**Bench front rest for target rifles**

**Who and why**
- Target shooters who fire from a bench need a steady rest for the fore-end. They must be able to correct the aim in height and sideways without leaving the stock.
- The rest carries a filled bag, which is sold separately.

**Must fit**
- Bag: base 50.8 mm wide, 100 to 120 mm long, flap holes 50.8 mm apart.
- Ground pads already on the market, with 3/8-16 threads, must fit the feet.

**Targets**
- Seat under the bag no more than 155 mm above the bench at its lowest, with the feet at any setting, and rising by at least 75 mm.
- A quick height setting, then a fine one: at least 15 mm of hand movement for each 0.1 mm.
- Sideways correction of at least 18 mm, with at least 8 mm of hand movement for each 0.1 mm.
- Sideways control at least 150 mm behind the bag's centre. It stays put when the height changes and needs no more than 0.5 N m.
- Each foot levels over at least 15 mm. Foot contacts lie within 210 by 440 mm.
- An adjustable stop locates the fore-end over at least 50 mm.
- Mass 4.5 to 6 kg without the bag.

**Loads**
- 100 N down on the seat, with 30 N of sideways drag. Settings must hold.
- 100 N push on the stop, towards the target, without damage or tipping.
- 100 N squeeze on each end of the bag.

**Environment**
- Outdoor ranges, dust and showers. The owner will wipe and oil it.

**Business**
- 1,000 a year, works cost about €180.
- Made by a small machine shop. Tooling must pay back within three years.
- One assembler with hand tools; no shimming or hand fitting.

**Design reasoning**

**Getting 75 mm of lift under a low seat**

The two height targets pull against each other. One long screw is the simplest lift, so I size it first. It needs 75 mm of travel and about 25 mm still guided at the top. The hand wheel, its bearing ring and a jam nut take 24 mm, the cradle 21.5 mm, and with the feet wound out the lower end must stand 16 mm off the bench, so that they can level 15 mm. That adds up to 161.5 mm, over the 155 mm allowed, and 75 mm would take 30 turns at 2.54 mm each. A plain clamped post is quick, but the rifle drops when it is slackened.

So I put one lift inside the other. A steel ram, 28.95 mm across in a 29 mm bore, rises 34.6 mm on a module 1 rack. A 13-tooth pinion does that in 0.85 of a turn. A 3/4-10 elevation screw slides inside the ram and adds 41 mm. Its nut is a six-spoke wheel 148 mm across, so 0.1 mm of height takes 18 mm at the rim. The thread's lead angle, about 2.7 degrees, is well below its friction angle, so it holds by itself.

The rack does not. A handle through the hub presses the ram against its bore. A wrist torque of 2 N m on a 3/8 in thread gives roughly 2/(0.2 × 0.0095) = 1,050 N. At a friction of 0.1 on two faces that holds 210 N, against about 130 N of rifle and moving parts. The tip bears on a flat 0.6 mm below the ram's surface, so its marks never touch the bore. A second handle has a 6 mm tip in a keyway along the elevation screw: it stops the screw turning, and tightened it takes out the play.

The ram is 61.5 mm long under its collar. Fully down, it ends level with the foot bosses, 1 mm clear of the bench with the feet wound in. A longer ram would be guided better at the top but would touch the bench.

**A base that reaches back to the shooter**

Three points stand on any bench. I place one foot 229 mm behind the column and two 195 mm ahead, 208 mm apart. The long leg towards the shooter then carries the sideways control. With the single foot in front, there would be no leg on the centre line to hold it.

Machining this from plate would start with a block of about 236 by 452 by 62 mm, some 18 kg of aluminium. The cost aim rules that out. I choose a gravity die casting in A356, which 1,000 a year can support. The legs are widest at the parting and taper both ways, with 2.5 degrees of draft on their webs. Only the bores, threads and seats are machined; the keyway is broached. Each foot has 36 mm of 3/8-16 thread and levels over 19 mm, locked by a wheel on a PTFE washer.

**Turning a screw that moves up and down**

A knob directly on the cradle's cross screw is cheapest, but it sits beside the bag and rises with it. A rigid rod would need universal joints, a telescoping length and a way round the corner. I use a flexible shaft in a free loop. Its knob runs in a bought rod end on the long leg, 177 mm behind the bag's centre, and the ball lets the spindle find its own angle. The other end turns a 5/16-24 screw, 1.06 mm a turn. On a 37 mm knob, 0.1 mm takes 11 mm of hand movement.

The screw only pushes; two springs return the slide and take up backlash. Each has 22.5 coils of 1.2 mm wire on an 8.1 mm mean diameter, so its rate is 81,500 × 1.2⁴/(8 × 8.1³ × 22.5) = 1.77 N/mm. Compressed by 16.6 to 37.6 mm, the pair gives 59 to 133 N. Oiled ways at a friction of 0.2 need about 22 N, and 30 N of drag makes 52 N, so the weak end of the travel still returns.

**Guiding the cradle without a fitter**

A dovetail with an adjusting strip would need setting by hand. Instead, two angle rails are screwed to the slide's edges and hook under the slide base. A ledge on each rail seats under the slide and fixes the gap at the lip at 0.2 mm, so the assembler pushes the rail up and tightens it. Side play is 0.10 mm. The faces that set it are finished in one set-up on each piece. Slide, rails and slide base are 6061, milled and hard anodised for wear.

**Holding the bag and the fore-end**

Two laser-cut steel bars, 50.8 mm apart, pin the bag's flaps. Slotted plates carry a hinged shoe at each end, pushed in by a thumb screw; they open to 121.7 mm. The stop is a 16 mm acetal post that slides on a 5/16 in rod, soft enough not to mark a stock.

A 100 N push at the post's tip, 56.5 mm above the rod, bends the rod with 5.65 N m. At the thread root, about 6.2 mm across, that is 5,650/23.5 = 240 MPa, against a yield of about 400 MPa for drawn free-cutting steel. The nut's preload adds to it, so its torque must be set.

**Making and buying**

Ram, screws, stems and spindles are turned from bar; the pinion is hobbed. The wheel is cast brass, turned and plated. The sideways knob is turned from aluminium; the other knobs and the grips are phenolic moulded over knurled stems, with one cross-knob shape serving three feet and the pinion. Springs are coiled to order. Small screws, hex nuts, pins, washers, key, rod end and shaft core are bought.

**Order of assembly**

Feet go into the base first, then the keyed ram, then the pinion set and its retaining screw. On the bench, the rails go on the slide, and the wheel, jam nut and slide base on the elevation screw. The spring bracket and springs follow. The slide is pushed on and held back with a bar clamp while the screw bracket is fitted unloaded. The column drops into the ram and both handles go in. Bag clamps, bars, stop and windage drive finish it.

**Check against the brief**

- Seat height: met, 141 mm at the lowest even with the feet wound fully out. Lift: met, 75.6 mm.
- Hand movement for 0.1 mm: met, 18 mm for height and 11 mm sideways.
- Sideways travel: met, 21 mm. Control position: met, 177 mm back and fixed to the base. Height correction from the stock: not shown; reach to the wheel, 74 mm back at its rim, is to be tried.
- Knob torque: I estimate 0.2 to 0.25 N m oiled, at the stiff end of the travel; to be tested.
- Feet: met, 19 mm of travel, contacts 208 by 424 mm, 3/8-16 threads.
- Bag fit: met, flap holes 50.8 mm apart, shoes set from 100 to 121.7 mm. Bag squeeze: about 0.13 N m on each thumb screw; to be tested.
- Stop travel: met, 57 mm. Strength: the rod holds in bending by the working above; the acetal post, weakened by its cross hole, and its grip on the rod are to be tested.
- Tipping: met by the sum, to be tested. At the post's tip, up to 267 mm above the bench, 100 N gives 27 N m, against about (100 + 55) × 0.195 = 30 N m from rifle and rest. With the front feet only 165 mm ahead and 9 mm more lift, 28 N m would stand against 26 N m, and the rest would tip.
- Holding under load: the fine thread holds itself; the ram lock is to be tested. The sideways setting: met, with 59 N from the springs against 30 N of drag, and a screw of the same lead angle. Side drag at full height: not shown. With the slide at the start of its travel, 30 N at a seat 217 mm up gives 6.5 N m, against about 100 × 0.042 + 55 × 0.055 = 7.2 N m from rifle and rest. But slide and flexible shaft lie towards the side that tips, so the rest's centre of gravity must be worked out. Front feet 165 mm ahead and 184 mm apart, with 9 mm more lift, would leave nothing in hand, and feet moved only ahead would tip sooner sideways. Here and at the post at best about a tenth is in hand, so both are to be tested by tipping before the casting die is made.
- Mass: met, about 5.6 kg.
- Weather: met only with care. Ram and elevation screw are bare steel and need oil after rain. Dust: not shown; the ways' friction must be measured with it.
- Assembly without shimming or hand fitting: met by the sum at the lip only, to be tested on the first parts. The rails' ledges set the gap at the lip, but 0.1 mm there would be too little for the general ±0.2 mm on ledge height and base thickness, and for any bow in the parts. So the gap is 0.2 mm and both sizes have closer limits: at ±0.03 mm each, 0.2 − 0.06 − 0.025 for anodising leaves 0.115 mm. On the drawings the flatness of slide and slide base must be limited to 0.05 mm each, which leaves 0.015 mm at worst. At the sides, eight faces at ±0.015 mm can take 0.12 mm from 0.10 mm of play, so play or limits must change.
- Cost and tooling payback: not costed. The cast base, laser-cut bars, shared knob shape and bought rod end serve them. Both must be worked out, against €180 and three years, before tooling is ordered.

One weak spot can't stay: the pinion knob must be held while the ram lock is slack, or rifle and cradle drop up to 34.6 mm and can trap a finger. A friction brake on the pinion shaft must hold them, oiled or dry. They pull with 130 × 0.0065 = 0.85 N m, so it needs about 1.1 N m to have some in hand; raising then takes about 2 N m, to be tried by hand. Safe lowering is missed until the brake's lining, spring and seat on the base are worked out. The others stay open until the buyer has answered on them. At full height the ram is guided over only 26.9 mm. Side play will scatter by about 0.04 mm either way. The ways must stay oiled: with 100 N on the seat and no drag, the slide stops returning fully above a friction of about 0.53, and with 30 N of drag above about 0.26. The clamps have no inner stop and lift out there, and an empty shoe can fold down.

The model that follows doesn't have these yet:
- Pinion brake: holds up release, and the casting die with it.
- Flatness limits of slide and slide base: hold up release until they are on the drawings.
- Side play that can't bind: holds up release.

design.py (build123d, millimetres) builds the pieces and their assembly, and ends with product, the parts list, where each made piece names the folder of its shop programs. Its other words: bodies: what moves as one, the first standing still; joins: how the copies of a body hold; joints: a tree, each at 0 in the pose drawn; stops: copies that meet at the end of a range; couples: gears, screws, belts and cables; followers: pushed along until they touch; springs: their two ends; cables: drawn only; order: each copy with the way it comes from, and how far; show: about six seconds of the product at work; pushed: stays until it is moved on; carries: the load of its use; yearly: how many are made in a year; spec: the ratings, loads, sizes and flows of such a product; tolerances: datums, sizes and fits that matter, by piece. Part 1 of 2:

FILE: design.py
"""Windage shooting rest: slingshot base, rack and screw column, sprung cradle driven by a flexible shaft."""
from functools import cache
from math import acos, cos, dist, pi, radians, sin, tan

from build123d import *


# Threads: major diameter, pitch
INCH = 25.4
UNC_10, UNC_1_4, UNF_1_4 = (4.83, INCH / 24), (6.35, INCH / 20), (6.35, INCH / 28)
UNC_5_16, UNF_5_16 = (7.94, INCH / 18), (7.94, INCH / 24)
UNC_3_8, UNC_3_4, M6 = (9.525, INCH / 16), (19.05, INCH / 10), (6, 1)
CLEAR_10, CLEAR_1_4, CLEAR_5_16, CLEAR_3_8 = 5.3, 6.8, 8.5, 10
SCREW_L, CENTRE_SCREW_L, KNOB_SCREW_L = INCH / 2, 3 * INCH / 4, INCH / 4
BUTTON_10, BUTTON_1_4 = (9.2, 2.6, INCH / 8), (11.1, 3.3, 5 * INCH / 32)  # head diameter, head height, hex key
FLAT_10, FLAT_3_8, SINK_ANGLE, SINK_OVER = 9.8, 19.8, 82, 0.4  # flat heads to their sharp edge; the wider countersink sinks them below the sliding faces

# Base
FEET = [(0, -229), (104, 195), (-104, 195)]
PARTING, DRAFT, BLEND = 38, 2.5, 3
CONE_AT, CONE_FOOT_R, CONE_TOP_R = (0, -25), 195, 62  # the parting rises as a cone from the feet to the hub's waist, along the legs' widest line
WEB, NECK = 0.7, 0.2  # each leg is a round bead on a web: the web's width, and its start below the parting, as shares of the leg's width
BOSS_D, BOSS_LOW, BOSS_TOP = 28.5, 16, 52
HUB_D, HUB_WAIST, HUB_SHOULDER, HUB_LOW, HUB_TOP, PAD_D, LOBE_D, LOBE_BLEND = 72, 56, 65, 21, 77.5, 48, 16, 40
LONG_LEG = [(-229, 23, 19.5, 46), (-172, 29, 22.5, 54.5), (-110, 35, 25.5, 64.5), (-55, 41, 28.5, 73), (-5, 44, 30, 74)]  # y, width, underside, top
BOW_DEPTH = 182  # the curved legs follow half an ellipse from foot to foot
BOW = [(0, 39, 26, 73), (22, 40, 25, 73), (42, 39, 23, 65.5), (60, 34, 20.5, 57), (76, 28, 20.5, 51.5), (90, 23, 21.5, 47)]  # degrees, width, underside, top
RAM_BORE, KEY_W, KEY_L, KEY_DEPTH = 29, INCH / 4, 1.75 * INCH, 3  # 1/4 in square key
KEYWAY_W, KEYWAY_TO = KEY_W + 0.1, RAM_BORE / 2 + 3.6
LOCK_Z, LOCK_ANGLE, LOCK_SEAT = 65.5, -34, 30

# Feet; their 3/8-16 thread also takes ground pads
POINT_L, KNOB_Z, FOOT_TRAVEL = 6.5, 64, 19
CROSS_D, CROSS_H, ARM_W, ARM_H, ARM_R, CROSS_HUB_D, CROSS_INSERT = 50, 24, 7.5, 11, 16, 22, 17  # every stem is knurled inside its moulded knob
LOCK_WHEEL_D, LOCK_WHEEL_H, WASHER_T = 31.5, 7, 1
LOCK_WHEEL_FLUTES, LOCK_WHEEL_FLUTE, LOCK_WHEEL_RINGS, RING_W, RING_DEPTH = 36, 0.4, (2.4, 4.6), 0.5, 0.3  # a straight knurl, crossed by two rings
FOOT_TURNS, PINION_KNOB_TURN = (45, 30, 15), 22

# Ram, rack and pinion
RAM_D, RAM_L, RAM_Z, COLLAR_D, COLLAR_H, SCREW_BORE = RAM_BORE - 0.05, HUB_TOP - BOSS_LOW, 92, 48, 14, 19.1  # right down, it ends level with the foot bosses, clear of the bench
KEY_Z = -RAM_L + 4 + KEY_L / 2
LOCK_FLAT, LOCK_FLAT_Z, LOCK_FLAT_L = 0.6, -29.5, 42  # the lock's tip bears on a flat, below the sliding surface
MODULE, TEETH, SHIFT, BACKLASH, PRESSURE, PINION_W = 1, 13, 0.3, 0.08, 20, 16
RACK_Y, RACK_GAPS = -(RAM_D / 2 - MODULE), 15  # pitch line
PINION_Y, PINION_Z = RACK_Y - MODULE * (TEETH / 2 + SHIFT), 57.5
PINION_BORE, PILOT_D, PILOT_L, SPIGOT_D, SPIGOT_L = 16, 8, 7, 8, 11.5  # the spigot slips into the shaft and centres the pinion
TANG_D, TANG_L = 7, 9.5  # the knurled tang is pressed in beyond the groove, where the shaft's wall is whole
SHAFT_L, JOURNAL_D, JOURNAL_L, GROOVE_AT, GROOVE_W, GROOVE_D = 69, PINION_BORE - 0.06, 28, 7.5, 4.2, 12
PINION_END, RETAINER_X = PINION_W / 2 + 0.5, -PINION_W / 2 - GROOVE_AT
RETAINER_POINT, COARSE_UP = INCH / 8, 20.1  # at the top the pinion meets the end of the rack

# Lock handles
STEM_L, STEM_THREAD, DOG_D, DOG_L, GRIP_AT = 142, 32, 6, 5.5, 88
GRIP_L, GRIP_D, GRIP_NECK_D, GRIP_END_D, GRIP_WAIST = 62, 35, 22, 29, 41
UPPER_LOCK_Z, UPPER_LOCK_ANGLE = COLLAR_H / 2, 223

# Fine elevation
THRUST_D, THRUST_BORE, THRUST_T = 47, 19.5, 1.5
WHEEL_D, WHEEL_H, SPOKES, SPOKE_W, SPOKE_Z, SPOKE_T, WEB_R, WHEEL_TURN = 148, 13, 6, 17, 3, 6.5, 13, 53
FLANGE_D, WHEEL_BOSS_D, WHEEL_STOCK = 51, 30, 1.5
COLUMN_L, COLUMN_THREAD, FINE_UP = 99, 75, 39  # below its thread the column is a plain journal, which guides it in the ram
SLOT_W, SLOT_FLOOR = DOG_D + 0.1, 4.5  # the upper handle's tip keys the column until it is backed off three turns
NUT_D, NUT_H, SPANNER_PINS, SPANNER_PIN_D, SPANNER_PIN_L = 37, 9.5, 28, 4, 4  # knurled, with holes for a 28 mm pin spanner
WHEEL_Z = RAM_Z + COLLAR_H + THRUST_T

# Cradle
BED_Z, BED_L, BED_T = 132, 9 * INCH, 9.5
SLIDE_L, SLIDE_W, SLIDE_T = 7 * INCH, 3 * INCH, 12
SIDE_PLAY, LIP_PLAY = 0.1, 0.2  # the ways are oiled; anodising takes 0.025 of the lip's play and none of the side's
WAY_BAND = 0.015  # plus or minus, on each face that sets the side play; those of one piece are finished in one set-up
LIP_BAND = 0.03  # plus or minus, on the ledge's height over the lip and on the slide base's thickness
LEDGE_W = 1.2  # each rail's ledge bears under the slide and sets the lip's play
BED_W = SLIDE_W - 2 * LEDGE_W - SIDE_PLAY
BRACKET_W, BRACKET_H, BRACKET_SCREW_Y, BED_CBORE_D, BED_CBORE = 12.7, 11.7, 20, 10, 4  # counterbores
BRACKET_X = (BED_L - BRACKET_W) / 2
SLIDE_X, SLIDE_Z = (BED_L - SLIDE_L) / 2 - BRACKET_W, BED_Z + BED_T
DECK_Z, AXIS_Z = SLIDE_Z + SLIDE_T, SLIDE_Z + SLIDE_T / 2
RAIL_T, RAIL_W, RAIL_H, RAIL_SCREW_X = 3.2, 22, 24.4, 65.5
LEDGE_Z = RAIL_T + LIP_PLAY + BED_T
RAIL_HOLE_Z = LEDGE_Z + SLIDE_T / 2
SPRING_Y, SPRING_D, SPRING_WIRE, SPRING_COILS, SPRING_FREE = 30.5, 9.3, 1.2, 22.5, 73  # wire EN 10270-1 SH; the pair pushes with 59 to 133 N; each is drawn as its envelope
SPRING_HOLE_D, SPRING_HOLE, SPRING_SEAT = 9.8, 19.5, 11.5  # the flat-bottomed holes guide all but 3 diameters of each spring
PAD_W, PAD_R = 20, 4  # the spring bracket's pad stops the slide before the springs are solid
SPRING_L = SPRING_SEAT + 2 * SLIDE_X + SPRING_HOLE
BAG_W, BAR_L, BAR_T, BAR_R, BAR_HOLES = 2 * INCH, 132, 5, 1.5, (-58.5, -INCH, INCH, 58.5)  # bag standard: 2 in base, flap holes 2 in apart
BAR_W = (SLIDE_W - BAG_W) / 2
BAR_Y = (BAG_W + BAR_W) / 2
SIDE_TAP = 12  # depth of the threads in the slide's edges

# Bag clamps
CLAMP_X, CLAMP_W, PLATE_L, PLATE_T, PLATE_SLOT_AT, PLATE_SCREWS = 57, 50.4, 49, 5, 8, (72, 84)  # the inner screw guides and stops the plate, the outer one clamps it
SUPPORT_T, SUPPORT_H, CHANNEL_W, CHANNEL_DEPTH, NOTCH_W, NOTCH_H = 12.7, 46, 36, 6.2, 13, 7
SUPPORT_SCREW_X, SUPPORT_SCREW_Y, SUPPORT_TAP = 8.8, 19.7, 10
SHOE_T, SHOE_W, HINGE_Z, PIN_D, PIN_L = 6, CHANNEL_W - 0.3, 3.7, 3, 50
SHOE_BORE = 3.6  # between the cheeks the ISO 8752 pin springs open to 3.3 to 3.5
THUMB_Z, THUMB_L, THUMB_INSERT = 34.5, 25, 10
RECESS_W, RECESS_L, RECESS_DEPTH, RECESS_Z = 8, 16, 2, THUMB_Z + 1.5
THUMB_D, THUMB_H, THUMB_HUB_D, THUMB_HUB_H, THUMB_FLUTES = 22, 15, 12, 3.5, 24

# Fore-end stop
ROD_L, ROD_THREAD, ROD_IN, POST_TRAVEL = 94, 23, 10, 57
POST_D, POST_H, POST_HOLE_Z, POST_BORE, POST_Y = 16, 73, 16.5, 8.1, 88
POST_SCREW_L, POST_HEAD_D, POST_HEAD_H = 16, 24, 5  # DIN 653; the low head passes over the wheel's spokes
HEX_AF, HEX_H, JAM_H = 12.7, 6.7, 4.8

# Windage drive
WINDAGE_L, WINDAGE_TRAVEL = 46, 21
FERRULE_D, FERRULE_L, SWAGE_D, SWAGE_AF, SWAGE_L, SLEEVE_D = 11, 14.5, 8, 7, 10, 12
CORE_D, CORE_WAIST_D, CORE_IN = 5, 4.6, 14
EYE_Y, EYE_SEAT_Z, EYE_LEAN, EYE_RISE, EYE_SEAT_D = -171.5, 52.5, 8, 37, 16
EYE_D, EYE_W, EYE_EDGE, EYE_STUD, EYE_THREAD, RACE_D, RACE_DEPTH = 28, 10.5, 1, 50, 33, 20, 1.5  # male rod end, 5/16-18
BALL_D, BALL_W, BALL_BORE = 18, 12, 8
SPINDLE_D, SPINDLE_L, SPINDLE_FLAT, SPINDLE_COLLAR_L = BALL_BORE - 0.03, 34, 0.8, 8
KNOB_D, KNOB_L, KNOB_NECK_D, KNOB_NECK_L, KNOB_CUP_D, KNOB_CUP = 37, 65, 21, 11, 25, 25
KNOB_BAND_D, GRID_AT, GRID_ROWS, GRID_PITCH, KNOB_GROOVE_W, KNOB_GROOVE = 36, 16, 10, 4.5, 1, 0.6  # a grid of studs between two plain bands
KNOB_FLUTES, KNOB_FLUTE_D, KNOB_FLUTE = 32, 1.5, 0.4

UP = (Align.CENTER, Align.CENTER, Align.MIN)
OUTWARD = (Align.MIN, Align.CENTER, Align.MIN)


def half_section(*points):
    """A turned piece's section from its (radius, z) corners."""
    with BuildSketch(Plane.XZ) as section:
        Polygon(*points, align=None)
    return section.sketch


def drill(at, along, d, depth, cone=True):
    """A hole from a point; a blind one ends in the drill's cone."""
    with Locations(Plane(at, z_dir=along)):
        Cylinder(d / 2, depth, align=UP, mode=Mode.SUBTRACT)
        if cone:
            with Locations((0, 0, depth)):
                Cone(d / 2, 0, 0.3 * d, align=UP, mode=Mode.SUBTRACT)


def tapped(at, along, thread, depth):
    """A blind thread, with its core hole three pitches deeper."""
    d, pitch = thread
    drill(at, along, d, depth, cone=False)
    drill(at, along, round(d - pitch, 1), depth + 3 * pitch)


def leg_section(at, heading, width, low, top):
    """A leg's section: a bead that is widest at the parting, on a drafted web."""
    rise = (CONE_FOOT_R - dist(at, CONE_AT)) / (CONE_FOOT_R - CONE_TOP_R)
    brim = PARTING + (HUB_WAIST - PARTING) * min(max(rise, 0), 1)
    half, web, neck = width / 2, WEB * width / 2, brim - NECK * width
    sole = web - (neck - low) * tan(radians(DRAFT))
    with BuildSketch(Plane((*at, 0), x_dir=Vector(0, 0, 1).cross(Vector(heading)), z_dir=heading)) as section:
        with BuildLine():
            Spline((web, neck), (half, brim), (0, top), (-half, brim), (-web, neck), tangents=[(1, 1), (0, 1), (-1, 0), (0, -1), (1, -1)])
            Polyline((-web, neck), (-sole, low), (sole, low), (web, neck))
        make_face()
        fillet(section.vertices(), BLEND + 1)
    return section.sketch


def make_barrel(d, low, waist, top, top_d, lean):
    """A boss that is widest at its waist, and leans in by so many degrees at its top."""
    slope = tan(radians(DRAFT))
    foot, rim = (d / 2 - slope * (waist - low), low), (top_d / 2, top)
    with BuildPart() as barrel:
        with BuildSketch(Plane.XZ):
            with BuildLine():
                Spline(foot, (d / 2, waist), rim, tangents=[(slope, 1), (0, 1), (-tan(radians(lean)), 1)])
                Polyline(rim, (0, top), (0, low), foot)
            make_face()
        revolve(axis=Axis.Z)
        fillet(barrel.edges().sort_by(Axis.Z)[0], BLEND)
    return barrel.part


def seams(builder):
    """The curves in which the last feature meets the rest."""
    return builder.edges(Select.NEW).filter_by(GeomType.BSPLINE)


@cache
def make_base_casting(stock=0):
    span, back = FEET[1]
    bow = [(radians(-a), *size) for a, *size in BOW[:0:-1]] + [(radians(a), *size) for a, *size in BOW]
    with BuildPart() as casting:
        add(make_barrel(HUB_D, HUB_LOW, HUB_WAIST, HUB_TOP - 2, PAD_D - 2, HUB_SHOULDER))
        loft([leg_section((0, y), (0, 1, 0), *size) for y, *size in LONG_LEG])
        fillet(seams(casting), BLEND)
        loft([leg_section((span * sin(a), back - BOW_DEPTH * cos(a)), (span * cos(a), BOW_DEPTH * sin(a), 0), *size) for a, *size in bow])
        fillet(seams(casting), BLEND)
        with Locations(*FEET):
            add(make_barrel(BOSS_D, BOSS_LOW, PARTING, BOSS_TOP + stock, BOSS_D - 1.4, DRAFT))
        fillet(seams(casting), BLEND - 1)
        with BuildSketch(Plane.XY.offset(HUB_TOP + stock)) as pad:  # with a lobe over the pinion shaft
            Circle(PAD_D / 2)
            with Locations((RETAINER_X, PINION_Y)):
                Circle(LOBE_D / 2)
            fillet(pad.vertices().sort_by_distance((RETAINER_X, PINION_Y, 0))[:2], LOBE_BLEND)
        extrude(amount=HUB_WAIST - HUB_TOP - stock, taper=-DRAFT)
        fillet(casting.edges(Select.NEW), BLEND / 2)
    return casting.part


EYE_SEAT = Location((0, EYE_Y, EYE_SEAT_Z), (EYE_LEAN, 0, 0))
EYE_AXIS = Plane(EYE_SEAT).z_dir
LOCK_AXIS = Vector(cos(radians(LOCK_ANGLE)), sin(radians(LOCK_ANGLE)))
EYE_TAP = EYE_STUD - EYE_RISE + 3
RETAINER_DEPTH = HUB_TOP - PINION_Z


def make_base():
    with BuildPart() as base:
        add(make_base_casting())
        drill((0, 0, 0), (0, 0, 1), RAM_BORE, HUB_TOP)
        with Locations((0, KEYWAY_TO / 2)):
            Box(KEYWAY_W, KEYWAY_TO, HUB_TOP, align=UP, mode=Mode.SUBTRACT)
        for foot in FEET:
            drill((*foot, 0), (0, 0, 1), UNC_3_8[0], BOSS_TOP)
        pinion_end = (PINION_END, PINION_Y, PINION_Z)
        drill(pinion_end, (-1, 0, 0), PINION_BORE, HUB_D, cone=False)
        drill(pinion_end, (1, 0, 0), PILOT_D, PILOT_L + 1)
        drill((RETAINER_X, PINION_Y, HUB_TOP), (0, 0, -1), UNC_1_4[0], RETAINER_DEPTH, cone=False)
        drill((0, 0, LOCK_Z), LOCK_AXIS, UNC_3_8[0], LOCK_SEAT, cone=False)
        drill(LOCK_AXIS * LOCK_SEAT + (0, 0, LOCK_Z), LOCK_AXIS, CLEAR_3_8, HUB_D / 2 - LOCK_SEAT, cone=False)
        drill(EYE_SEAT.position, EYE_AXIS, EYE_SEAT_D, 5, cone=False)
        tapped(EYE_SEAT.position, -EYE_AXIS, UNC_5_16, EYE_TAP)
    return base.part


R38 = UNC_3_8[0] / 2
LEVEL_L = KNOB_Z + CROSS_INSERT
LEVEL_PROFILE = [(0.3, 0), (R38, POINT_L), (R38, LEVEL_L - 0.5), (R38 - 0.5, LEVEL_L)]


def make_turned(profile):
    """A solid of revolution from its outline, given from the lower end to the upper."""
    with BuildPart() as piece:
        revolve(half_section((0, profile[0][1]), *profile, (0, profile[-1][1])), Axis.Z)
    return piece.part


def make_levelling_screw():
    return make_turned(LEVEL_PROFILE)


def make_cross_knob():
    arms = Plane.XY.offset(CROSS_H - ARM_H)
    with BuildPart() as knob:
        with BuildSketch(arms) as cross:
            Rectangle(CROSS_D, ARM_W)
            Rectangle(ARM_W, CROSS_D)
            fillet(cross.vertices().sort_by_distance((0, 0, 0))[:4], ARM_R)
            fillet(cross.vertices().sort_by_distance((0, 0, 0))[-8:], 2)
        extrude(amount=ARM_H)
        draft(knob.faces().filter_by(Plane.XY, reverse=True), arms, 1.5)
        fillet(knob.edges().group_by(Axis.Z)[-1], 1)
        with BuildSketch(arms):
            Circle(CROSS_HUB_D / 2)
        extrude(amount=ARM_H - CROSS_H, taper=1.5)
        drill((0, 0, CROSS_H), (0, 0, -1), CROSS_HUB_D - 3, 0.6, cone=False)
        add(make_levelling_screw().moved(Location((0, 0, -KNOB_Z))), mode=Mode.SUBTRACT)
    return knob.part


def disc_profile(d, h, edge=0.5):
    return [(d / 2 - edge, 0), (d / 2, edge), (d / 2, h - edge), (d / 2 - edge, h)]


def ring_grooves(d, places, width, depth):
    for z in places:
        inner = d / 2 - depth
        revolve(half_section((inner, z - width / 2), (d, z - width / 2), (d, z + width / 2), (inner, z + width / 2)), Axis.Z, mode=Mode.SUBTRACT)


def make_lock_wheel():
    with BuildPart() as wheel:
        add(make_turned(disc_profile(LOCK_WHEEL_D, LOCK_WHEEL_H)))
        ring_grooves(LOCK_WHEEL_D, LOCK_WHEEL_RINGS, RING_W, RING_DEPTH)
        with BuildSketch():
            with PolarLocations(LOCK_WHEEL_D / 2, LOCK_WHEEL_FLUTES):
                RegularPolygon(LOCK_WHEEL_FLUTE, 4)
        extrude(amount=LOCK_WHEEL_H, mode=Mode.SUBTRACT)
        Hole(R38)
    return wheel.part


RAM_PROFILE = [(RAM_D / 2 - 1, -RAM_L), (RAM_D / 2, 1 - RAM_L), (RAM_D / 2, 0), *disc_profile(COLLAR_D, COLLAR_H)]
RACK_Z = PINION_Z - RAM_Z  # the middle gap
UPPER_LOCK_AXIS = Vector(cos(radians(UPPER_LOCK_ANGLE)), sin(radians(UPPER_LOCK_ANGLE)))


def make_ram():
    half, flank, root = (pi * MODULE / 2 + BACKLASH) / 2, tan(radians(PRESSURE)), 1.25 * MODULE
    with BuildPart() as ram:
        add(make_turned(RAM_PROFILE))
        Hole(SCREW_BORE / 2)
        with BuildSketch(Plane.YZ):
            with Locations((RACK_Y, RACK_Z)), GridLocations(0, pi * MODULE, 1, RACK_GAPS):
                Polygon((root, flank * root - half), (root, half - flank * root), (-root, half + flank * root), (-root, -half - flank * root), align=None)
        extrude(amount=RAM_D / 2, both=True, mode=Mode.SUBTRACT)
        with BuildSketch(Plane.XZ.offset(KEY_DEPTH - RAM_D / 2)):
            with Locations((0, KEY_Z)):
                SlotOverall(KEY_L, KEY_W, rotation=90)
        extrude(amount=-KEY_DEPTH, mode=Mode.SUBTRACT)
        with Locations(Rot(0, 0, LOCK_ANGLE) * Pos(RAM_D - LOCK_FLAT, 0, LOCK_FLAT_Z)):
            Box(RAM_D, RAM_D, LOCK_FLAT_L, mode=Mode.SUBTRACT)
        drill((0, 0, UPPER_LOCK_Z), UPPER_LOCK_AXIS, UNC_3_8[0], COLLAR_D)
    return ram.part


PINION_TIP_R = MODULE * (TEETH / 2 + 1 + SHIFT)
PILOT_R, SPIGOT_R, TANG_R = PILOT_D / 2 - 0.03, SPIGOT_D / 2 - 0.01, TANG_D / 2 + 0.005
TANG_AT, PINION_L = PINION_W + SPIGOT_L, PINION_W + SPIGOT_L + TANG_L
PINION_PROFILE = [(PILOT_R - 0.5, -PILOT_L), (PILOT_R, 0.5 - PILOT_L), (PILOT_R, 0), (PINION_TIP_R, 0), (PINION_TIP_R, PINION_W),
                  (SPIGOT_R, PINION_W), (SPIGOT_R, TANG_AT - 1), (TANG_R, TANG_AT), (TANG_R, PINION_L - 1), (TANG_R - 0.4, PINION_L)]

def make_pinion():
    alpha, pitch_r = radians(PRESSURE), MODULE * TEETH / 2
    base_r, root_r = pitch_r * cos(alpha), pitch_r - MODULE * (1.25 - SHIFT)
    half = (MODULE * (pi / 2 + 2 * SHIFT * tan(alpha)) - BACKLASH) / (2 * pitch_r) + tan(alpha) - alpha
    radii = [base_r + (PINION_TIP_R + 0.1 - base_r) * k / 5 for k in range(6)]
    angles = [pi / TEETH - half + tan(acos(base_r / r)) - acos(base_r / r) for r in radii]
    flank = [(r * cos(a), r * sin(a)) for r, a in zip(radii, angles)]
    with BuildSketch() as gap:
        with BuildLine():
            Spline(*flank)
            Polyline((root_r, 0), (root_r, 0.45 * MODULE), flank[0])
            Line(flank[-1], (PINION_TIP_R + 1, 0))
            mirror(about=Plane.XZ)
        make_face()
    with BuildPart() as pinion:
        add(make_turned(PINION_PROFILE))
        with BuildSketch():
            with PolarLocations(0, TEETH, 180 / TEETH):
                add(gap.sketch)
        extrude(amount=PINION_W, mode=Mode.SUBTRACT)
    return pinion.part


SHAFT_PROFILE = [(JOURNAL_D / 2 - 0.5, 0), (JOURNAL_D / 2, 0.5), (JOURNAL_D / 2, JOURNAL_L), (PINION_BORE / 2, JOURNAL_L + 1), (PINION_BORE / 2, SHAFT_L),
                 (R38 + 0.5, SHAFT_L), (R38, SHAFT_L + 0.5), (R38, SHAFT_L + CROSS_INSERT - 0.5), (R38 - 0.5, SHAFT_L + CROSS_INSERT)]

def make_pinion_shaft():
    with BuildPart() as shaft:
        add(make_turned(SHAFT_PROFILE))
        ring_grooves(JOURNAL_D, [GROOVE_AT], GROOVE_W, (JOURNAL_D - GROOVE_D) / 2)
        drill((0, 0, 0), (0, 0, 1), SPIGOT_D, SPIGOT_L + 0.5)
        drill((0, 0, 0), (0, 0, 1), TANG_D, SPIGOT_L + TANG_L + 1)
    return shaft.part


def make_pinion_knob():
    with BuildPart() as knob:
        add(make_cross_knob())
        add(make_pinion_shaft().moved(Location((0, 0, -SHAFT_L))), mode=Mode.SUBTRACT)
    return knob.part


STEM_PROFILE = [(DOG_D / 2 - 0.3, 0), (DOG_D / 2, 0.3), (DOG_D / 2, DOG_L), (R38 - 1, DOG_L), (R38, DOG_L + 1), (R38, STEM_L - 0.5), (R38 - 0.5, STEM_L)]


def make_lock_stem():
    return make_turned(STEM_PROFILE)


def make_lock_grip():
    with BuildPart() as grip:
        add(make_turned([(GRIP_NECK_D / 2, 0), (GRIP_D / 2, GRIP_WAIST - 3), (GRIP_D / 2 + 0.1, GRIP_WAIST), (GRIP_D / 2, GRIP_WAIST + 3), (GRIP_END_D / 2, GRIP_L)]))
        rims = grip.edges().filter_by(GeomType.CIRCLE).sort_by(Axis.Z)
        fillet(rims[-1], 2.5)
        fillet(rims[0], 1)
        add(make_lock_stem().moved(Location((0, 0, -GRIP_AT))), mode=Mode.SUBTRACT)
    return grip.part


def make_ring(bore, d, t):
    with BuildPart() as ring:
        Cylinder(d / 2, t, align=UP)
        Hole(bore / 2)
    return ring.part


def make_thrust_ring():
    return make_ring(THRUST_BORE, THRUST_D, THRUST_T)


@cache
def make_wheel_casting():
    stock, top = WHEEL_STOCK, SPOKE_Z + SPOKE_T
    with BuildPart() as wheel:
        with BuildSketch(Plane.XY.offset(SPOKE_Z)) as star:
            for k in range(SPOKES // 2):
                SlotOverall(WHEEL_D, SPOKE_W, rotation=k * 360 / SPOKES)
            fillet(star.vertices().sort_by_distance((0, 0, 0))[:SPOKES], WEB_R)
        extrude(amount=SPOKE_T)
        fillet(wheel.edges().filter_by(Plane.XY), 3)
        flange, boss = FLANGE_D / 2, WHEEL_BOSS_D / 2
        with BuildSketch(Plane.XZ) as hub:
            Polygon((0, -stock), (flange - 0.3, -stock), (flange, SPOKE_Z), (flange, top), (boss, top + 1), (boss - 0.4, WHEEL_H + stock), (0, WHEEL_H + stock), align=None)
            fillet(hub.vertices().sort_by_distance((boss, top + 1, 0))[0], 2.5)
        revolve(axis=Axis.Z)
    return wheel.part


def make_mariner_wheel():
    with BuildPart() as wheel:
        add(make_wheel_casting())
        Box(WHEEL_D + 1, WHEEL_D + 1, WHEEL_H, align=UP, mode=Mode.INTERSECT)
        Hole(UNC_3_4[0] / 2)
    return wheel.part


COLUMN_R = UNC_3_4[0] / 2
COLUMN_PROFILE = [(COLUMN_R - 0.5, -COLUMN_L), (COLUMN_R, 0.5 - COLUMN_L), (COLUMN_R, -1.7), (COLUMN_R - 1.7, 0)]
COLUMN_TAP = CENTRE_SCREW_L - BED_T + 4
SLOT_TOP, SLOT_LOW = -COLUMN_TAP - 8, RAM_Z + UPPER_LOCK_Z - BED_Z - FINE_UP - SLOT_W / 2  # the keyway's lower end is the top stop


def make_elevation_screw():
    with BuildPart() as screw:
        add(make_turned(COLUMN_PROFILE))
        tapped((0, 0, 0), (0, 0, -1), UNC_3_8, COLUMN_TAP)
        with BuildSketch(Plane.YZ.offset(SLOT_FLOOR)):
            with Locations((0, (SLOT_TOP + SLOT_LOW) / 2)):
                SlotOverall(SLOT_TOP - SLOT_LOW, SLOT_W, rotation=90)
        extrude(amount=COLUMN_R, mode=Mode.SUBTRACT)
    return screw.part


def make_spanner_nut():
    with BuildPart() as nut:
        add(make_turned(disc_profile(NUT_D, NUT_H)))
        Hole(UNC_3_4[0] / 2)
        for side in (-1, 1):
            drill((side * SPANNER_PINS / 2, 0, 0), (0, 0, 1), SPANNER_PIN_D, SPANNER_PIN_L)
    return nut.part


BED_HOLES = [(x, y) for x in (-BRACKET_X, BRACKET_X) for y in (-BRACKET_SCREW_Y, BRACKET_SCREW_Y)]


def make_slide_base():
    with BuildPart() as bed:
        Box(BED_L, BED_W, BED_T, align=UP)
        with Locations((0, 0, BED_T)):
            CounterSinkHole(CLEAR_3_8 / 2, (FLAT_3_8 + SINK_OVER) / 2, counter_sink_angle=SINK_ANGLE)
        with Locations(*[Location((x, y, 0), (180, 0, 0)) for x, y in BED_HOLES]):
            CounterBoreHole(CLEAR_10 / 2, BED_CBORE_D / 2, BED_CBORE)
    return bed.part


def make_bracket():
    with BuildPart() as bracket:
        Box(BRACKET_W, BED_W, BRACKET_H, align=UP)
        with GridLocations(0, 2 * BRACKET_SCREW_Y, 1, 2):
            Hole(UNC_10[0] / 2)
    return bracket.part


def make_screw_bracket():
    with BuildPart() as bracket:
        add(make_bracket())
        drill((BRACKET_W / 2, 0, SLIDE_T / 2), (-1, 0, 0), UNF_5_16[0], BRACKET_W)
    return bracket.part


PAD_H = 2 * SLIDE_X - WINDAGE_TRAVEL


def make_spring_bracket():
    with BuildPart() as bracket:
        add(make_bracket())
        with Locations((BRACKET_W / 2, 0)):
            Box(PAD_H, PAD_W, BRACKET_H, align=OUTWARD)
        fillet(bracket.edges().filter_by(Axis.Z).group_by(Axis.X)[-2].sort_by(Axis.Y)[1:3], PAD_R)
        for y in (-SPRING_Y, SPRING_Y):
            drill((BRACKET_W / 2, y, SLIDE_T / 2), (-1, 0, 0), SPRING_HOLE_D, SPRING_SEAT, cone=False)
    return bracket.part


BAR_SCREWS = [(x, y) for y in (-BAR_Y, BAR_Y) for x in BAR_HOLES]
CLAMP_SCREWS = [(side * x, 0) for side in (1, -1) for x in PLATE_SCREWS]


def make_slide():
    with BuildPart() as slide:
        Box(SLIDE_L, SLIDE_W, SLIDE_T, align=UP)
        with Locations(*BAR_SCREWS, *CLAMP_SCREWS):
            Hole(UNC_1_4[0] / 2)
        for side in (-1, 1):
            drill((-SLIDE_L / 2, side * SPRING_Y, SLIDE_T / 2), (1, 0, 0), SPRING_HOLE_D, SPRING_HOLE, cone=False)
            for x in (-RAIL_SCREW_X, RAIL_SCREW_X):
                tapped((x, side * SLIDE_W / 2, SLIDE_T / 2), (0, -side, 0), UNC_10, SIDE_TAP)
        tapped((0, SLIDE_W / 2, SLIDE_T / 2), (0, -1, 0), UNC_5_16, SIDE_TAP)
    return slide.part


def make_fore_rail():
    with BuildPart() as rail:
        with BuildSketch(Plane.YZ):
            Polygon((0, 0), (RAIL_W, 0), (RAIL_W, RAIL_T), (RAIL_T + LEDGE_W, RAIL_T), (RAIL_T + LEDGE_W, LEDGE_Z),
                    (RAIL_T, LEDGE_Z), (RAIL_T, RAIL_H), (0, RAIL_H), align=None)
        extrude(amount=SLIDE_L / 2, both=True)
        for x in (-RAIL_SCREW_X, RAIL_SCREW_X):
            drill((x, 0, RAIL_HOLE_Z), (0, 1, 0), CLEAR_10, RAIL_T)
    return rail.part


def make_aft_rail():
    with BuildPart() as rail:
        add(make_fore_rail())
        drill((0, 0, RAIL_HOLE_Z), (0, 1, 0), CLEAR_5_16, RAIL_T)
    return rail.part


def make_return_spring():
    return make_ring(SPRING_D - 2 * SPRING_WIRE, SPRING_D, SPRING_L)


def make_bag_bar():
    with BuildPart() as bar:
        with BuildSketch():
            RectangleRounded(BAR_L, BAR_W, BAR_R)
            with Locations(*[(x, 0) for x in BAR_HOLES]):
                Circle(CLEAR_1_4 / 2, mode=Mode.SUBTRACT)
        extrude(amount=BAR_T)
    return bar.part


SUPPORT_SCREWS = [(SUPPORT_SCREW_X, y) for y in (-SUPPORT_SCREW_Y, SUPPORT_SCREW_Y)]


def make_adjusting_plate():
    with BuildPart() as plate:
        Box(PLATE_L, CLAMP_W, PLATE_T, align=OUTWARD)
        with BuildSketch():
            with Locations((PLATE_SLOT_AT + PLATE_L / 2, 0)):
                SlotOverall(PLATE_L, CLEAR_1_4)
        extrude(amount=PLATE_T, mode=Mode.SUBTRACT)
        with Locations(*[Location((x, y, 0), (180, 0, 0)) for x, y in SUPPORT_SCREWS]):
            CounterSinkHole(CLEAR_10 / 2, (FLAT_10 + SINK_OVER) / 2, counter_sink_angle=SINK_ANGLE)
    return plate.part


def make_clamp_support():
    with BuildPart() as support:
        Box(SUPPORT_T, CLAMP_W, SUPPORT_H, align=OUTWARD)
        Box(CHANNEL_DEPTH, CHANNEL_W, SUPPORT_H, align=OUTWARD, mode=Mode.SUBTRACT)
        with BuildSketch(Plane.YZ):  # arch over the plate's screw
            SlotOverall(2 * NOTCH_H, NOTCH_W, rotation=90)
        extrude(amount=SUPPORT_T, mode=Mode.SUBTRACT)
        drill((SUPPORT_T, 0, THUMB_Z), (-1, 0, 0), UNF_1_4[0], SUPPORT_T)
        drill((SHOE_T / 2, -CLAMP_W / 2, HINGE_Z), (0, 1, 0), PIN_D, CLAMP_W)
        for x, y in SUPPORT_SCREWS:
            tapped((x, y, 0), (0, 0, 1), UNC_10, SUPPORT_TAP)
    return support.part


def make_clamp_shoe():
    with BuildPart() as shoe:
        with BuildSketch(Plane.XZ):
            with Locations((SHOE_T / 2, HINGE_Z)):
                Circle(SHOE_T / 2)
                Rectangle(SHOE_T, SUPPORT_H - HINGE_Z, align=(Align.CENTER, Align.MIN))
        extrude(amount=SHOE_W / 2, both=True)
        with BuildSketch(Plane.YZ.offset(SHOE_T)):
            with Locations((0, RECESS_Z)):
                SlotOverall(RECESS_L, RECESS_W, rotation=90)
        extrude(amount=-RECESS_DEPTH, mode=Mode.SUBTRACT)
        drill((SHOE_T / 2, -SHOE_W / 2, HINGE_Z), (0, 1, 0), SHOE_BORE, SHOE_W)
    return shoe.part


THUMB_PROFILE = disc_profile(UNF_1_4[0], THUMB_L + THUMB_INSERT, 0.7)


def make_thumb_screw():
    return make_turned(THUMB_PROFILE)


def make_thumb_knob():
    rim, hub = THUMB_D / 2, THUMB_HUB_D / 2
    with BuildPart() as knob:
        add(make_turned([(hub, 0), (hub + 1.5, THUMB_HUB_H), (rim, THUMB_HUB_H), (rim - 0.3, THUMB_H)]))
        fillet(knob.edges().sort_by(Axis.Z)[-1], 1)
        with PolarLocations(rim + 0.4, THUMB_FLUTES), Locations((0, 0, THUMB_HUB_H)):
            Cone(0.7, 1.1, THUMB_H, align=UP, mode=Mode.SUBTRACT)
        drill((0, 0, THUMB_H), (0, 0, -1), THUMB_D - 6, 1, cone=False)
        add(make_thumb_screw().moved(Location((0, 0, -THUMB_L))), mode=Mode.SUBTRACT)
    return knob.part


ROD_PROFILE = disc_profile(UNC_5_16[0], ROD_L, 0.9)


def make_stop_rod():
    return make_turned(ROD_PROFILE)


POST_PROFILE = disc_profile(POST_D, POST_H, 1)


def make_stop_post():
    with BuildPart() as post:
        add(make_turned(POST_PROFILE))
        drill((0, -POST_D / 2, POST_HOLE_Z), (0, 1, 0), POST_BORE, POST_D)
        drill((0, 0, 0), (0, 0, 1), M6[0], POST_HOLE_Z, cone=False)
    return post.part


def fitting_profile(shank_d, shank_l, collar_l):
    """An end of the flexible shaft: shank below z = 0, then a collar and the socket for the core."""
    shank, collar, socket = shank_d / 2, FERRULE_D / 2, SWAGE_D / 2
    return [(shank - 0.8, -shank_l), (shank, 0.8 - shank_l), (shank, 0), (collar, 0), (collar, collar_l - 1),
            (collar - 1, collar_l), (socket, collar_l), (socket, collar_l + SWAGE_L)]


WINDAGE_PROFILE = fitting_profile(UNF_5_16[0], WINDAGE_L, FERRULE_L)
SPINDLE_PROFILE = fitting_profile(SPINDLE_D, SPINDLE_L, SPINDLE_COLLAR_L)
WINDAGE_THREAD = WINDAGE_L - 3
KNOB_AT = BALL_W + WASHER_T + 0.1  # from the spindle's collar
FLAT_AT, FLAT_L = -KNOB_AT - KNOB_NECK_L / 2, 8


def make_core_end():
    """The wire core where it lies in a socket, necked by the swage."""
    return make_turned([(CORE_D / 2, -CORE_IN), (CORE_D / 2, -SWAGE_L), (CORE_WAIST_D / 2, 0.5 - SWAGE_L), (CORE_WAIST_D / 2, 0)])


def make_fitting(profile, swaged):
    """The round socket is squeezed square on the core."""
    end = profile[-1][1]
    with BuildPart() as fitting:
        add(make_turned(profile[:-2] if swaged else profile))
        drill((0, 0, end), (0, 0, -1), CORE_D, CORE_IN)
        if swaged:
            with BuildSketch(Plane.XY.offset(end)):
                RectangleRounded(SWAGE_AF, SWAGE_AF, 1.4)
            extrude(amount=-SWAGE_L)
            add(make_core_end().moved(Location((0, 0, end))), mode=Mode.SUBTRACT)
    return fitting.part


def make_windage_screw(swaged=True):
    return make_fitting(WINDAGE_PROFILE, swaged)


def make_knob_spindle(swaged=True):
    with BuildPart() as spindle:
        add(make_fitting(SPINDLE_PROFILE, swaged))
        with Locations((SPINDLE_D - SPINDLE_FLAT, 0, FLAT_AT)):  # flat for the set screw
            Box(SPINDLE_D, SPINDLE_D, FLAT_L, mode=Mode.SUBTRACT)
    return spindle.part


GRID_END = GRID_AT + GRID_ROWS * GRID_PITCH
KNOB_PROFILE = [(KNOB_NECK_D / 2 - 0.5, 0), (KNOB_NECK_D / 2, 0.5), (KNOB_NECK_D / 2, KNOB_NECK_L), (KNOB_BAND_D / 2 - 1.5, KNOB_NECK_L),
                (KNOB_BAND_D / 2, KNOB_NECK_L + 1.5), (KNOB_BAND_D / 2, GRID_AT), (KNOB_D / 2, GRID_AT + 0.5), (KNOB_D / 2, GRID_END - 0.5),
                (KNOB_BAND_D / 2, GRID_END), (KNOB_BAND_D / 2, KNOB_L - 1.5), (KNOB_BAND_D / 2 - 1.5, KNOB_L)]
KNOB_RING_Z = [GRID_AT + k * GRID_PITCH for k in range(1, GRID_ROWS)]
KNOB_FLUTE_R = (KNOB_D + KNOB_FLUTE_D) / 2 - KNOB_FLUTE


def make_windage_knob():
    with BuildPart() as knob:
        add(make_turned(KNOB_PROFILE))
        ring_grooves(KNOB_D, KNOB_RING_Z, KNOB_GROOVE_W, KNOB_GROOVE)
        with PolarLocations(KNOB_FLUTE_R, KNOB_FLUTES, 180 / KNOB_FLUTES):
            Cylinder(KNOB_FLUTE_D / 2, KNOB_L, align=UP, mode=Mode.SUBTRACT)
        Hole(BALL_BORE / 2)
        drill((0, 0, KNOB_L), (0, 0, -1), KNOB_CUP_D, KNOB_CUP, cone=False)
        drill((0, 0, KNOB_NECK_L / 2), (1, 0, 0), UNC_10[0], KNOB_NECK_D / 2, cone=False)
    return knob.part


# Bought parts

def hex_socket(z, across, depth):
    with BuildSketch(Plane.XY.offset(z)) as socket:
        RegularPolygon(across / 2, 6, major_radius=False)
    extrude(socket.sketch, -depth, mode=Mode.SUBTRACT)


def make_button_screw(d, head_d, head_h, key):
    with BuildPart() as screw:
        with BuildSketch(Plane.XZ):
            with BuildLine():
                Polyline((0.65 * key, head_h), (0, head_h), (0, -SCREW_L), (d / 2 - 0.6, -SCREW_L), (d / 2, 0.6 - SCREW_L), (d / 2, 0), (head_d / 2, 0), (head_d / 2, 0.6))
                RadiusArc((0.65 * key, head_h), (head_d / 2, 0.6), 0.6 * head_d)
            make_face()
        revolve(axis=Axis.Z)
        hex_socket(head_h, key, 0.65 * head_h)
    return screw.part


def make_flat_screw(d, length, head_d, key):
    cone = (head_d - d) / 2 / tan(radians(SINK_ANGLE / 2))
    with BuildPart() as screw:
        add(make_turned([(d / 2 - 0.6, -length), (d / 2, 0.6 - length), (d / 2, -cone), (head_d / 2, 0)]))
        hex_socket(0, key, 0.6 * cone)
    return screw.part


def make_set_screw(d, length, key, point_d, point_l):
    with BuildPart() as screw:
        add(make_turned([(point_d / 2 - 0.5, 0), (point_d / 2, 0.5), (point_d / 2, point_l), (d / 2, point_l + 0.6), (d / 2, length)]))
        hex_socket(length, key, key)
    return screw.part


def make_hex_nut(height):
    with BuildPart() as nut:
        with BuildSketch():
            RegularPolygon(HEX_AF / 2, 6, major_radius=False)
        extrude(amount=height)
        add(make_turned(disc_profile(HEX_AF + 2, height, 1)), mode=Mode.INTERSECT)
        Hole(UNC_5_16[0] / 2)
    return nut.part


def make_key():
    with BuildPart() as key:
        with BuildSketch(Plane.XZ):
            SlotOverall(KEY_L, KEY_W, rotation=90)
        extrude(amount=-KEY_W)
    return key.part


def make_roll_pin():
    with BuildPart() as pin:
        add(make_turned(disc_profile(PIN_D, PIN_L, 0.3)))
        Hole(PIN_D / 2 - 0.6)
        with Locations((0, -PIN_D / 2)):
            Box(0.4, PIN_D, PIN_L, align=UP, mode=Mode.SUBTRACT)
    return pin.part

def make_knob_eye():
    stud = UNC_5_16[0] / 2
    with BuildPart() as eye:
        Cylinder(EYE_D / 2, EYE_W, rotation=(0, 90, 0))
        fillet(eye.edges().filter_by(GeomType.CIRCLE), EYE_EDGE)
        add(make_turned([(stud - 0.9, -EYE_STUD), (stud, 0.9 - EYE_STUD), (stud, EYE_THREAD - EYE_STUD), (stud + 0.2, -RACE_D / 2 - 1)]))
        for side in (-1, 1):
            drill((side * EYE_W / 2, 0, 0), (-side, 0, 0), RACE_D, RACE_DEPTH, cone=False)
        Sphere(BALL_D / 2 + 0.03, rotation=(0, 90, 0), mode=Mode.SUBTRACT)
    return eye.part


def make_eye_ball():
    with BuildPart() as ball:
        Sphere(BALL_D / 2)
        Box(BALL_D + 1, BALL_D + 1, BALL_W, mode=Mode.INTERSECT)
        Hole(BALL_BORE / 2)
    return ball.part


def make_post_screw():
    shank = [(M6[0] / 2 - 0.6, 0), (M6[0] / 2, 0.6), (M6[0] / 2, POST_SCREW_L)]
    return make_turned(shank + [(r, POST_SCREW_L + z) for r, z in disc_profile(POST_HEAD_D, POST_HEAD_H)])


# Where the groups stand

def along(at, axis, turn=0):
    """A place whose z runs along the axis."""
    return Plane(at, z_dir=axis).location * Rot(0, 0, turn)


RAM = Pos(0, 0, RAM_Z)
BED = Pos(0, 0, BED_Z)
SLIDE = Pos(SLIDE_X, 0, SLIDE_Z)
FOOT_PLACES = [Pos(*foot) * Rot(0, 0, turn) for foot, turn in zip(FEET, FOOT_TURNS)]

PINION = Plane((PINION_W / 2, PINION_Y, PINION_Z), x_dir=(0, 1, 0), z_dir=(-1, 0, 0)).location
HANDLES = [along(LOCK_AXIS * (RAM_D / 2 - LOCK_FLAT) + (0, 0, LOCK_Z), LOCK_AXIS),
           along(UPPER_LOCK_AXIS * SLOT_FLOOR + (0, 0, RAM_Z + UPPER_LOCK_Z), UPPER_LOCK_AXIS)]
RAILS = [Pos(SLIDE_X, 0, AXIS_Z - RAIL_HOLE_Z) * Rot(0, 0, turn) * Pos(0, -SLIDE_W / 2 - RAIL_T) for turn in (0, 180)]
CLAMPS = [Pos(SLIDE_X, 0, DECK_Z) * Rot(0, 0, turn) * Pos(CLAMP_X, 0, PLATE_T) for turn in (0, 180)]
THUMBS = [clamp * along((SHOE_T - RECESS_DEPTH, 0, THUMB_Z), (1, 0, 0)) for clamp in CLAMPS]
POST_SCREW = along((SLIDE_X, POST_Y, AXIS_Z - UNC_5_16[0] / 2), (0, 0, -1))
SPRING_X = -BRACKET_X + BRACKET_W / 2 - SPRING_SEAT
WINDAGE = along((SLIDE_X + SLIDE_L / 2 + WINDAGE_L, 0, AXIS_Z), (1, 0, 0))
EYE = EYE_SEAT * Pos(0, 0, EYE_RISE)
SPINDLE = Plane(EYE.position + (BALL_W / 2, 0, 0), x_dir=(0, 1, 0), z_dir=(1, 0, 0)).location
KNOB = SPINDLE * Pos(0, 0, -KNOB_AT) * Rot(180, 0, 0)
SOCKETS = [WINDAGE * Pos(0, 0, FERRULE_L + SWAGE_L), SPINDLE * Pos(0, 0, SPINDLE_COLLAR_L + SWAGE_L)]

if __name__ == "__main__":
    screw_1_4, screw_10 = make_button_screw(UNC_1_4[0], *BUTTON_1_4), make_button_screw(UNC_10[0], *BUTTON_10)
    flat_10 = make_flat_screw(UNC_10[0], SCREW_L, FLAT_10, INCH / 8)
    cross_knob, jam_nut = make_cross_knob(), make_hex_nut(JAM_H)
    levelling_screw, lock_wheel, foot_washer = make_levelling_screw(), make_lock_wheel(), make_ring(9.9, 25.4, WASHER_T)
    stem, grip, spring, bar = make_lock_stem(), make_lock_grip(), make_return_spring(), make_bag_bar()
    plate, support, shoe, pin = make_adjusting_plate(), make_clamp_support(), make_clamp_shoe(), make_roll_pin()
    thumb_screw, thumb_knob = make_thumb_screw(), make_thumb_knob()
    sunk = SINK_OVER / 2 / tan(radians(SINK_ANGLE / 2))
    assembly = Compound(children=[
        Location() * make_base(),  # Base-1
        *[place * levelling_screw for place in FOOT_PLACES],  # Levelling screw
        *[place * Pos(0, 0, KNOB_Z) * cross_knob for place in FOOT_PLACES],  # Cross knob
        *[place * Pos(0, 0, BOSS_TOP) * foot_washer for place in FOOT_PLACES],  # Foot washer
        *[place * Pos(0, 0, BOSS_TOP + WASHER_T) * lock_wheel for place in FOOT_PLACES],  # Lock wheel
        RAM * make_ram(),  # Ram-1
        RAM * Pos(0, RAM_D / 2 - KEY_DEPTH, KEY_Z) * make_key(),  # Key-1
        PINION * make_pinion(),  # Pinion-1
        PINION * Pos(0, 0, PINION_W) * make_pinion_shaft(),  # Pinion shaft-1
        PINION * Pos(0, 0, PINION_W + SHAFT_L) * Rot(0, 0, PINION_KNOB_TURN) * make_pinion_knob(),  # Pinion knob-1
        Pos(RETAINER_X, PINION_Y, PINION_Z + GROOVE_D / 2 + 0.2) * make_set_screw(UNC_1_4[0], SCREW_L, INCH / 8, GROOVE_W - 0.2, RETAINER_POINT),  # Retaining screw-1
        *[place * stem for place in HANDLES],  # Lock stem
        *[place * Pos(0, 0, GRIP_AT) * grip for place in HANDLES],  # Lock grip
        RAM * Pos(0, 0, COLLAR_H) * make_thrust_ring(),  # Thrust ring-1
        Pos(0, 0, WHEEL_Z) * Rot(0, 0, WHEEL_TURN) * make_mariner_wheel(),  # Mariner wheel-1
        BED * Rot(0, 0, UPPER_LOCK_ANGLE) * make_elevation_screw(),  # Elevation screw-1
        BED * Pos(0, 0, -NUT_H) * make_spanner_nut(),  # Spanner nut-1
        BED * make_slide_base(),  # Slide base-1
        BED * Pos(0, 0, BED_T - sunk) * make_flat_screw(UNC_3_8[0], CENTRE_SCREW_L, FLAT_3_8, 7 * INCH / 32),  # Centre screw-1
        Pos(BRACKET_X, 0, SLIDE_Z) * make_screw_bracket(),  # Screw bracket-1
        Pos(-BRACKET_X, 0, SLIDE_Z) * make_spring_bracket(),  # Spring bracket-1
        *[BED * along((x, y, BED_CBORE), (0, 0, -1)) * screw_10 for x, y in BED_HOLES],  # Bracket screw
        SLIDE * make_slide(),  # Slide-1
        RAILS[0] * make_fore_rail(),  # Fore rail-1
        RAILS[1] * make_aft_rail(),  # Aft rail-1
        *[rail * along((x, 0, RAIL_HOLE_Z), (0, -1, 0)) * screw_10 for rail in RAILS for x in (-RAIL_SCREW_X, RAIL_SCREW_X)],  # Rail screw
        *[along((SPRING_X, y, AXIS_Z), (1, 0, 0)) * spring for y in (-SPRING_Y, SPRING_Y)],  # Return spring
        *[Pos(SLIDE_X, y, DECK_Z) * bar for y in (-BAR_Y, BAR_Y)],  # Bag bar
        *[Pos(SLIDE_X + x, y, DECK_Z + BAR_T) * screw_1_4 for x, y in BAR_SCREWS],  # Bar screw
        *[clamp * Pos(0, 0, -PLATE_T) * plate for clamp in CLAMPS],  # Adjusting plate
        *[Pos(SLIDE_X + x, y, DECK_Z + PLATE_T) * screw_1_4 for x, y in CLAMP_SCREWS],  # Plate screw
        *[clamp * support for clamp in CLAMPS],  # Clamp support
        *[clamp * along((x, y, sunk - PLATE_T), (0, 0, -1)) * flat_10 for clamp in CLAMPS for x, y in SUPPORT_SCREWS],  # Support screw
        *[clamp * shoe for clamp in CLAMPS],  # Clamp shoe
        *[clamp * along((SHOE_T / 2, -PIN_L / 2, HINGE_Z), (0, 1, 0)) * pin for clamp in CLAMPS],  # Roll pin
        *[place * thumb_screw for place in THUMBS],  # Thumb screw
        *[place * Pos(0, 0, THUMB_L) * thumb_knob for place in THUMBS],  # Thumb knob
        along((SLIDE_X, SLIDE_W / 2 - ROD_IN, AXIS_Z), (0, 1, 0)) * make_stop_rod(),  # Stop rod-1
        along((SLIDE_X, SLIDE_W / 2 + RAIL_T, AXIS_Z), (0, 1, 0), 30) * make_hex_nut(HEX_H),  # Rod nut-1
        Pos(SLIDE_X, POST_Y, AXIS_Z - POST_HOLE_Z) * make_stop_post(),  # Stop post-1
        POST_SCREW * make_post_screw(),  # Post screw-1
        WINDAGE * make_windage_screw(),  # Windage screw-1
        EYE * make_knob_eye(),  # Knob eye-1
        SPINDLE * Pos(0, 0, -BALL_W / 2) * make_eye_ball(),  # Eye ball-1
        *[EYE_SEAT * Pos(0, 0, k * JAM_H) * Rot(0, 0, 20 * k) * jam_nut for k in (0, 1)],  # Jam nut
        SPINDLE * make_knob_spindle(),  # Knob spindle-1
        *[socket * make_core_end() for socket in SOCKETS],  # Shaft core
        SPINDLE * Pos(0, 0, -KNOB_AT) * make_ring(8.3, 17.5, WASHER_T),  # Knob washer-1
        KNOB * make_windage_knob(),  # Windage knob-1
        KNOB * along((SPINDLE_D / 2 - SPINDLE_FLAT, 0, KNOB_NECK_L / 2), (1, 0, 0)) * make_set_screw(UNC_10[0], KNOB_SCREW_L, 3 * INCH / 32, 3.4, 0.6),  # Knob screw-1
    ])


def thread(size, start, end, male=False):
    return {"male": male, "d": size[0], "pitch": size[1], "from": list(start), "to": list(end)}


def axial(size, z0, z1, male=False):
    return thread(size, (0, 0, z0), (0, 0, z1), male)


def made(name, material, finish, *threads, **more):
    return {name: {"folder": name.lower().replace(" ", "_"), "material": material, "finish": finish, "threads": list(threads), **more}}


def bought(name, sold_as, material, finish, *threads):
    return {name: {"bought": sold_as, "material": material, "finish": finish, "threads": list(threads)}}


def copies(name, *numbers):
    return [f"{name}-{n}" for n in numbers]


def put(names, way, travel):
    return {"put": names, "from": list(way), "travel": travel}


def joint(name, kind, on, at, axis, span, **more):
    return {"name": name, "type": kind, "on": on, "moves": name, "at": list(at), "axis": list(axis), "range": span, **more}


def guide_band(seat, *sides, lip=None):
    """A piece's seat, its two faces that set the slide's side play, and the one that sets the lip's."""
    features = [{"at": list(at), "place": WAY_BAND} for at in sides]
    if lip:
        features.append({"at": list(lip), "place": LIP_BAND})
    return {"general": "ISO 2768-mK", "datums": [list(seat), list(sides[0])], "features": features}


def turns(travel, size):
    """Degrees that a thread turns over a travel."""
    return 360 * travel / size[1]


ALUMINIUM, PHENOLIC = "aluminium 6061-T6", "bakelite"
ROD_END = "rod end, male 5/16-18, bore 8, eye 28"
STEEL, MILD_STEEL = "free-cutting steel 11SMnPb30", "mild steel S235"
BLACK, PALE, DARK_STEEL, PLASTIC = "#2c2c2f anodised", "aluminium", "blackened steel", "black plastic"
X, Y, Z = Vector(1, 0, 0), Vector(0, 1, 0), Vector(0, 0, 1)
SIDES = [("right", 1, X), ("left", 2, -X)]
FOOT_DOWN = KNOB_Z - BOSS_TOP - WASHER_T - LOCK_WHEEL_H
FOOT_UP, FOOT_OUT = FOOT_TRAVEL - FOOT_DOWN, BOSS_TOP + 2  # the point levels over FOOT_TRAVEL; unscrewed further, it comes out
LOCK_OUT, THUMB_OUT, POST_SCREW_OUT = 15, 9.5, 13.5  # backed off so far, each screw leaves its thread
FINE_DOWN = BED_Z - NUT_H - WHEEL_Z - WHEEL_H
THUMB_TRAVEL = THUMB_L - SUPPORT_T + SHOE_T - RECESS_DEPTH
CLAMP_OUT, CLAMP_IN = PLATE_SCREWS[0] - CLAMP_X - PLATE_SLOT_AT - UNC_1_4[0] / 2, CLAMP_X + PLATE_L - PLATE_SCREWS[0]
POST_IN = SLIDE_W / 2 + RAIL_T + HEX_H + POST_D / 2 - POST_Y
PINION_RATIO = pi * MODULE * TEETH / 360
FINE_RATIO = UNC_3_4[1] / 360
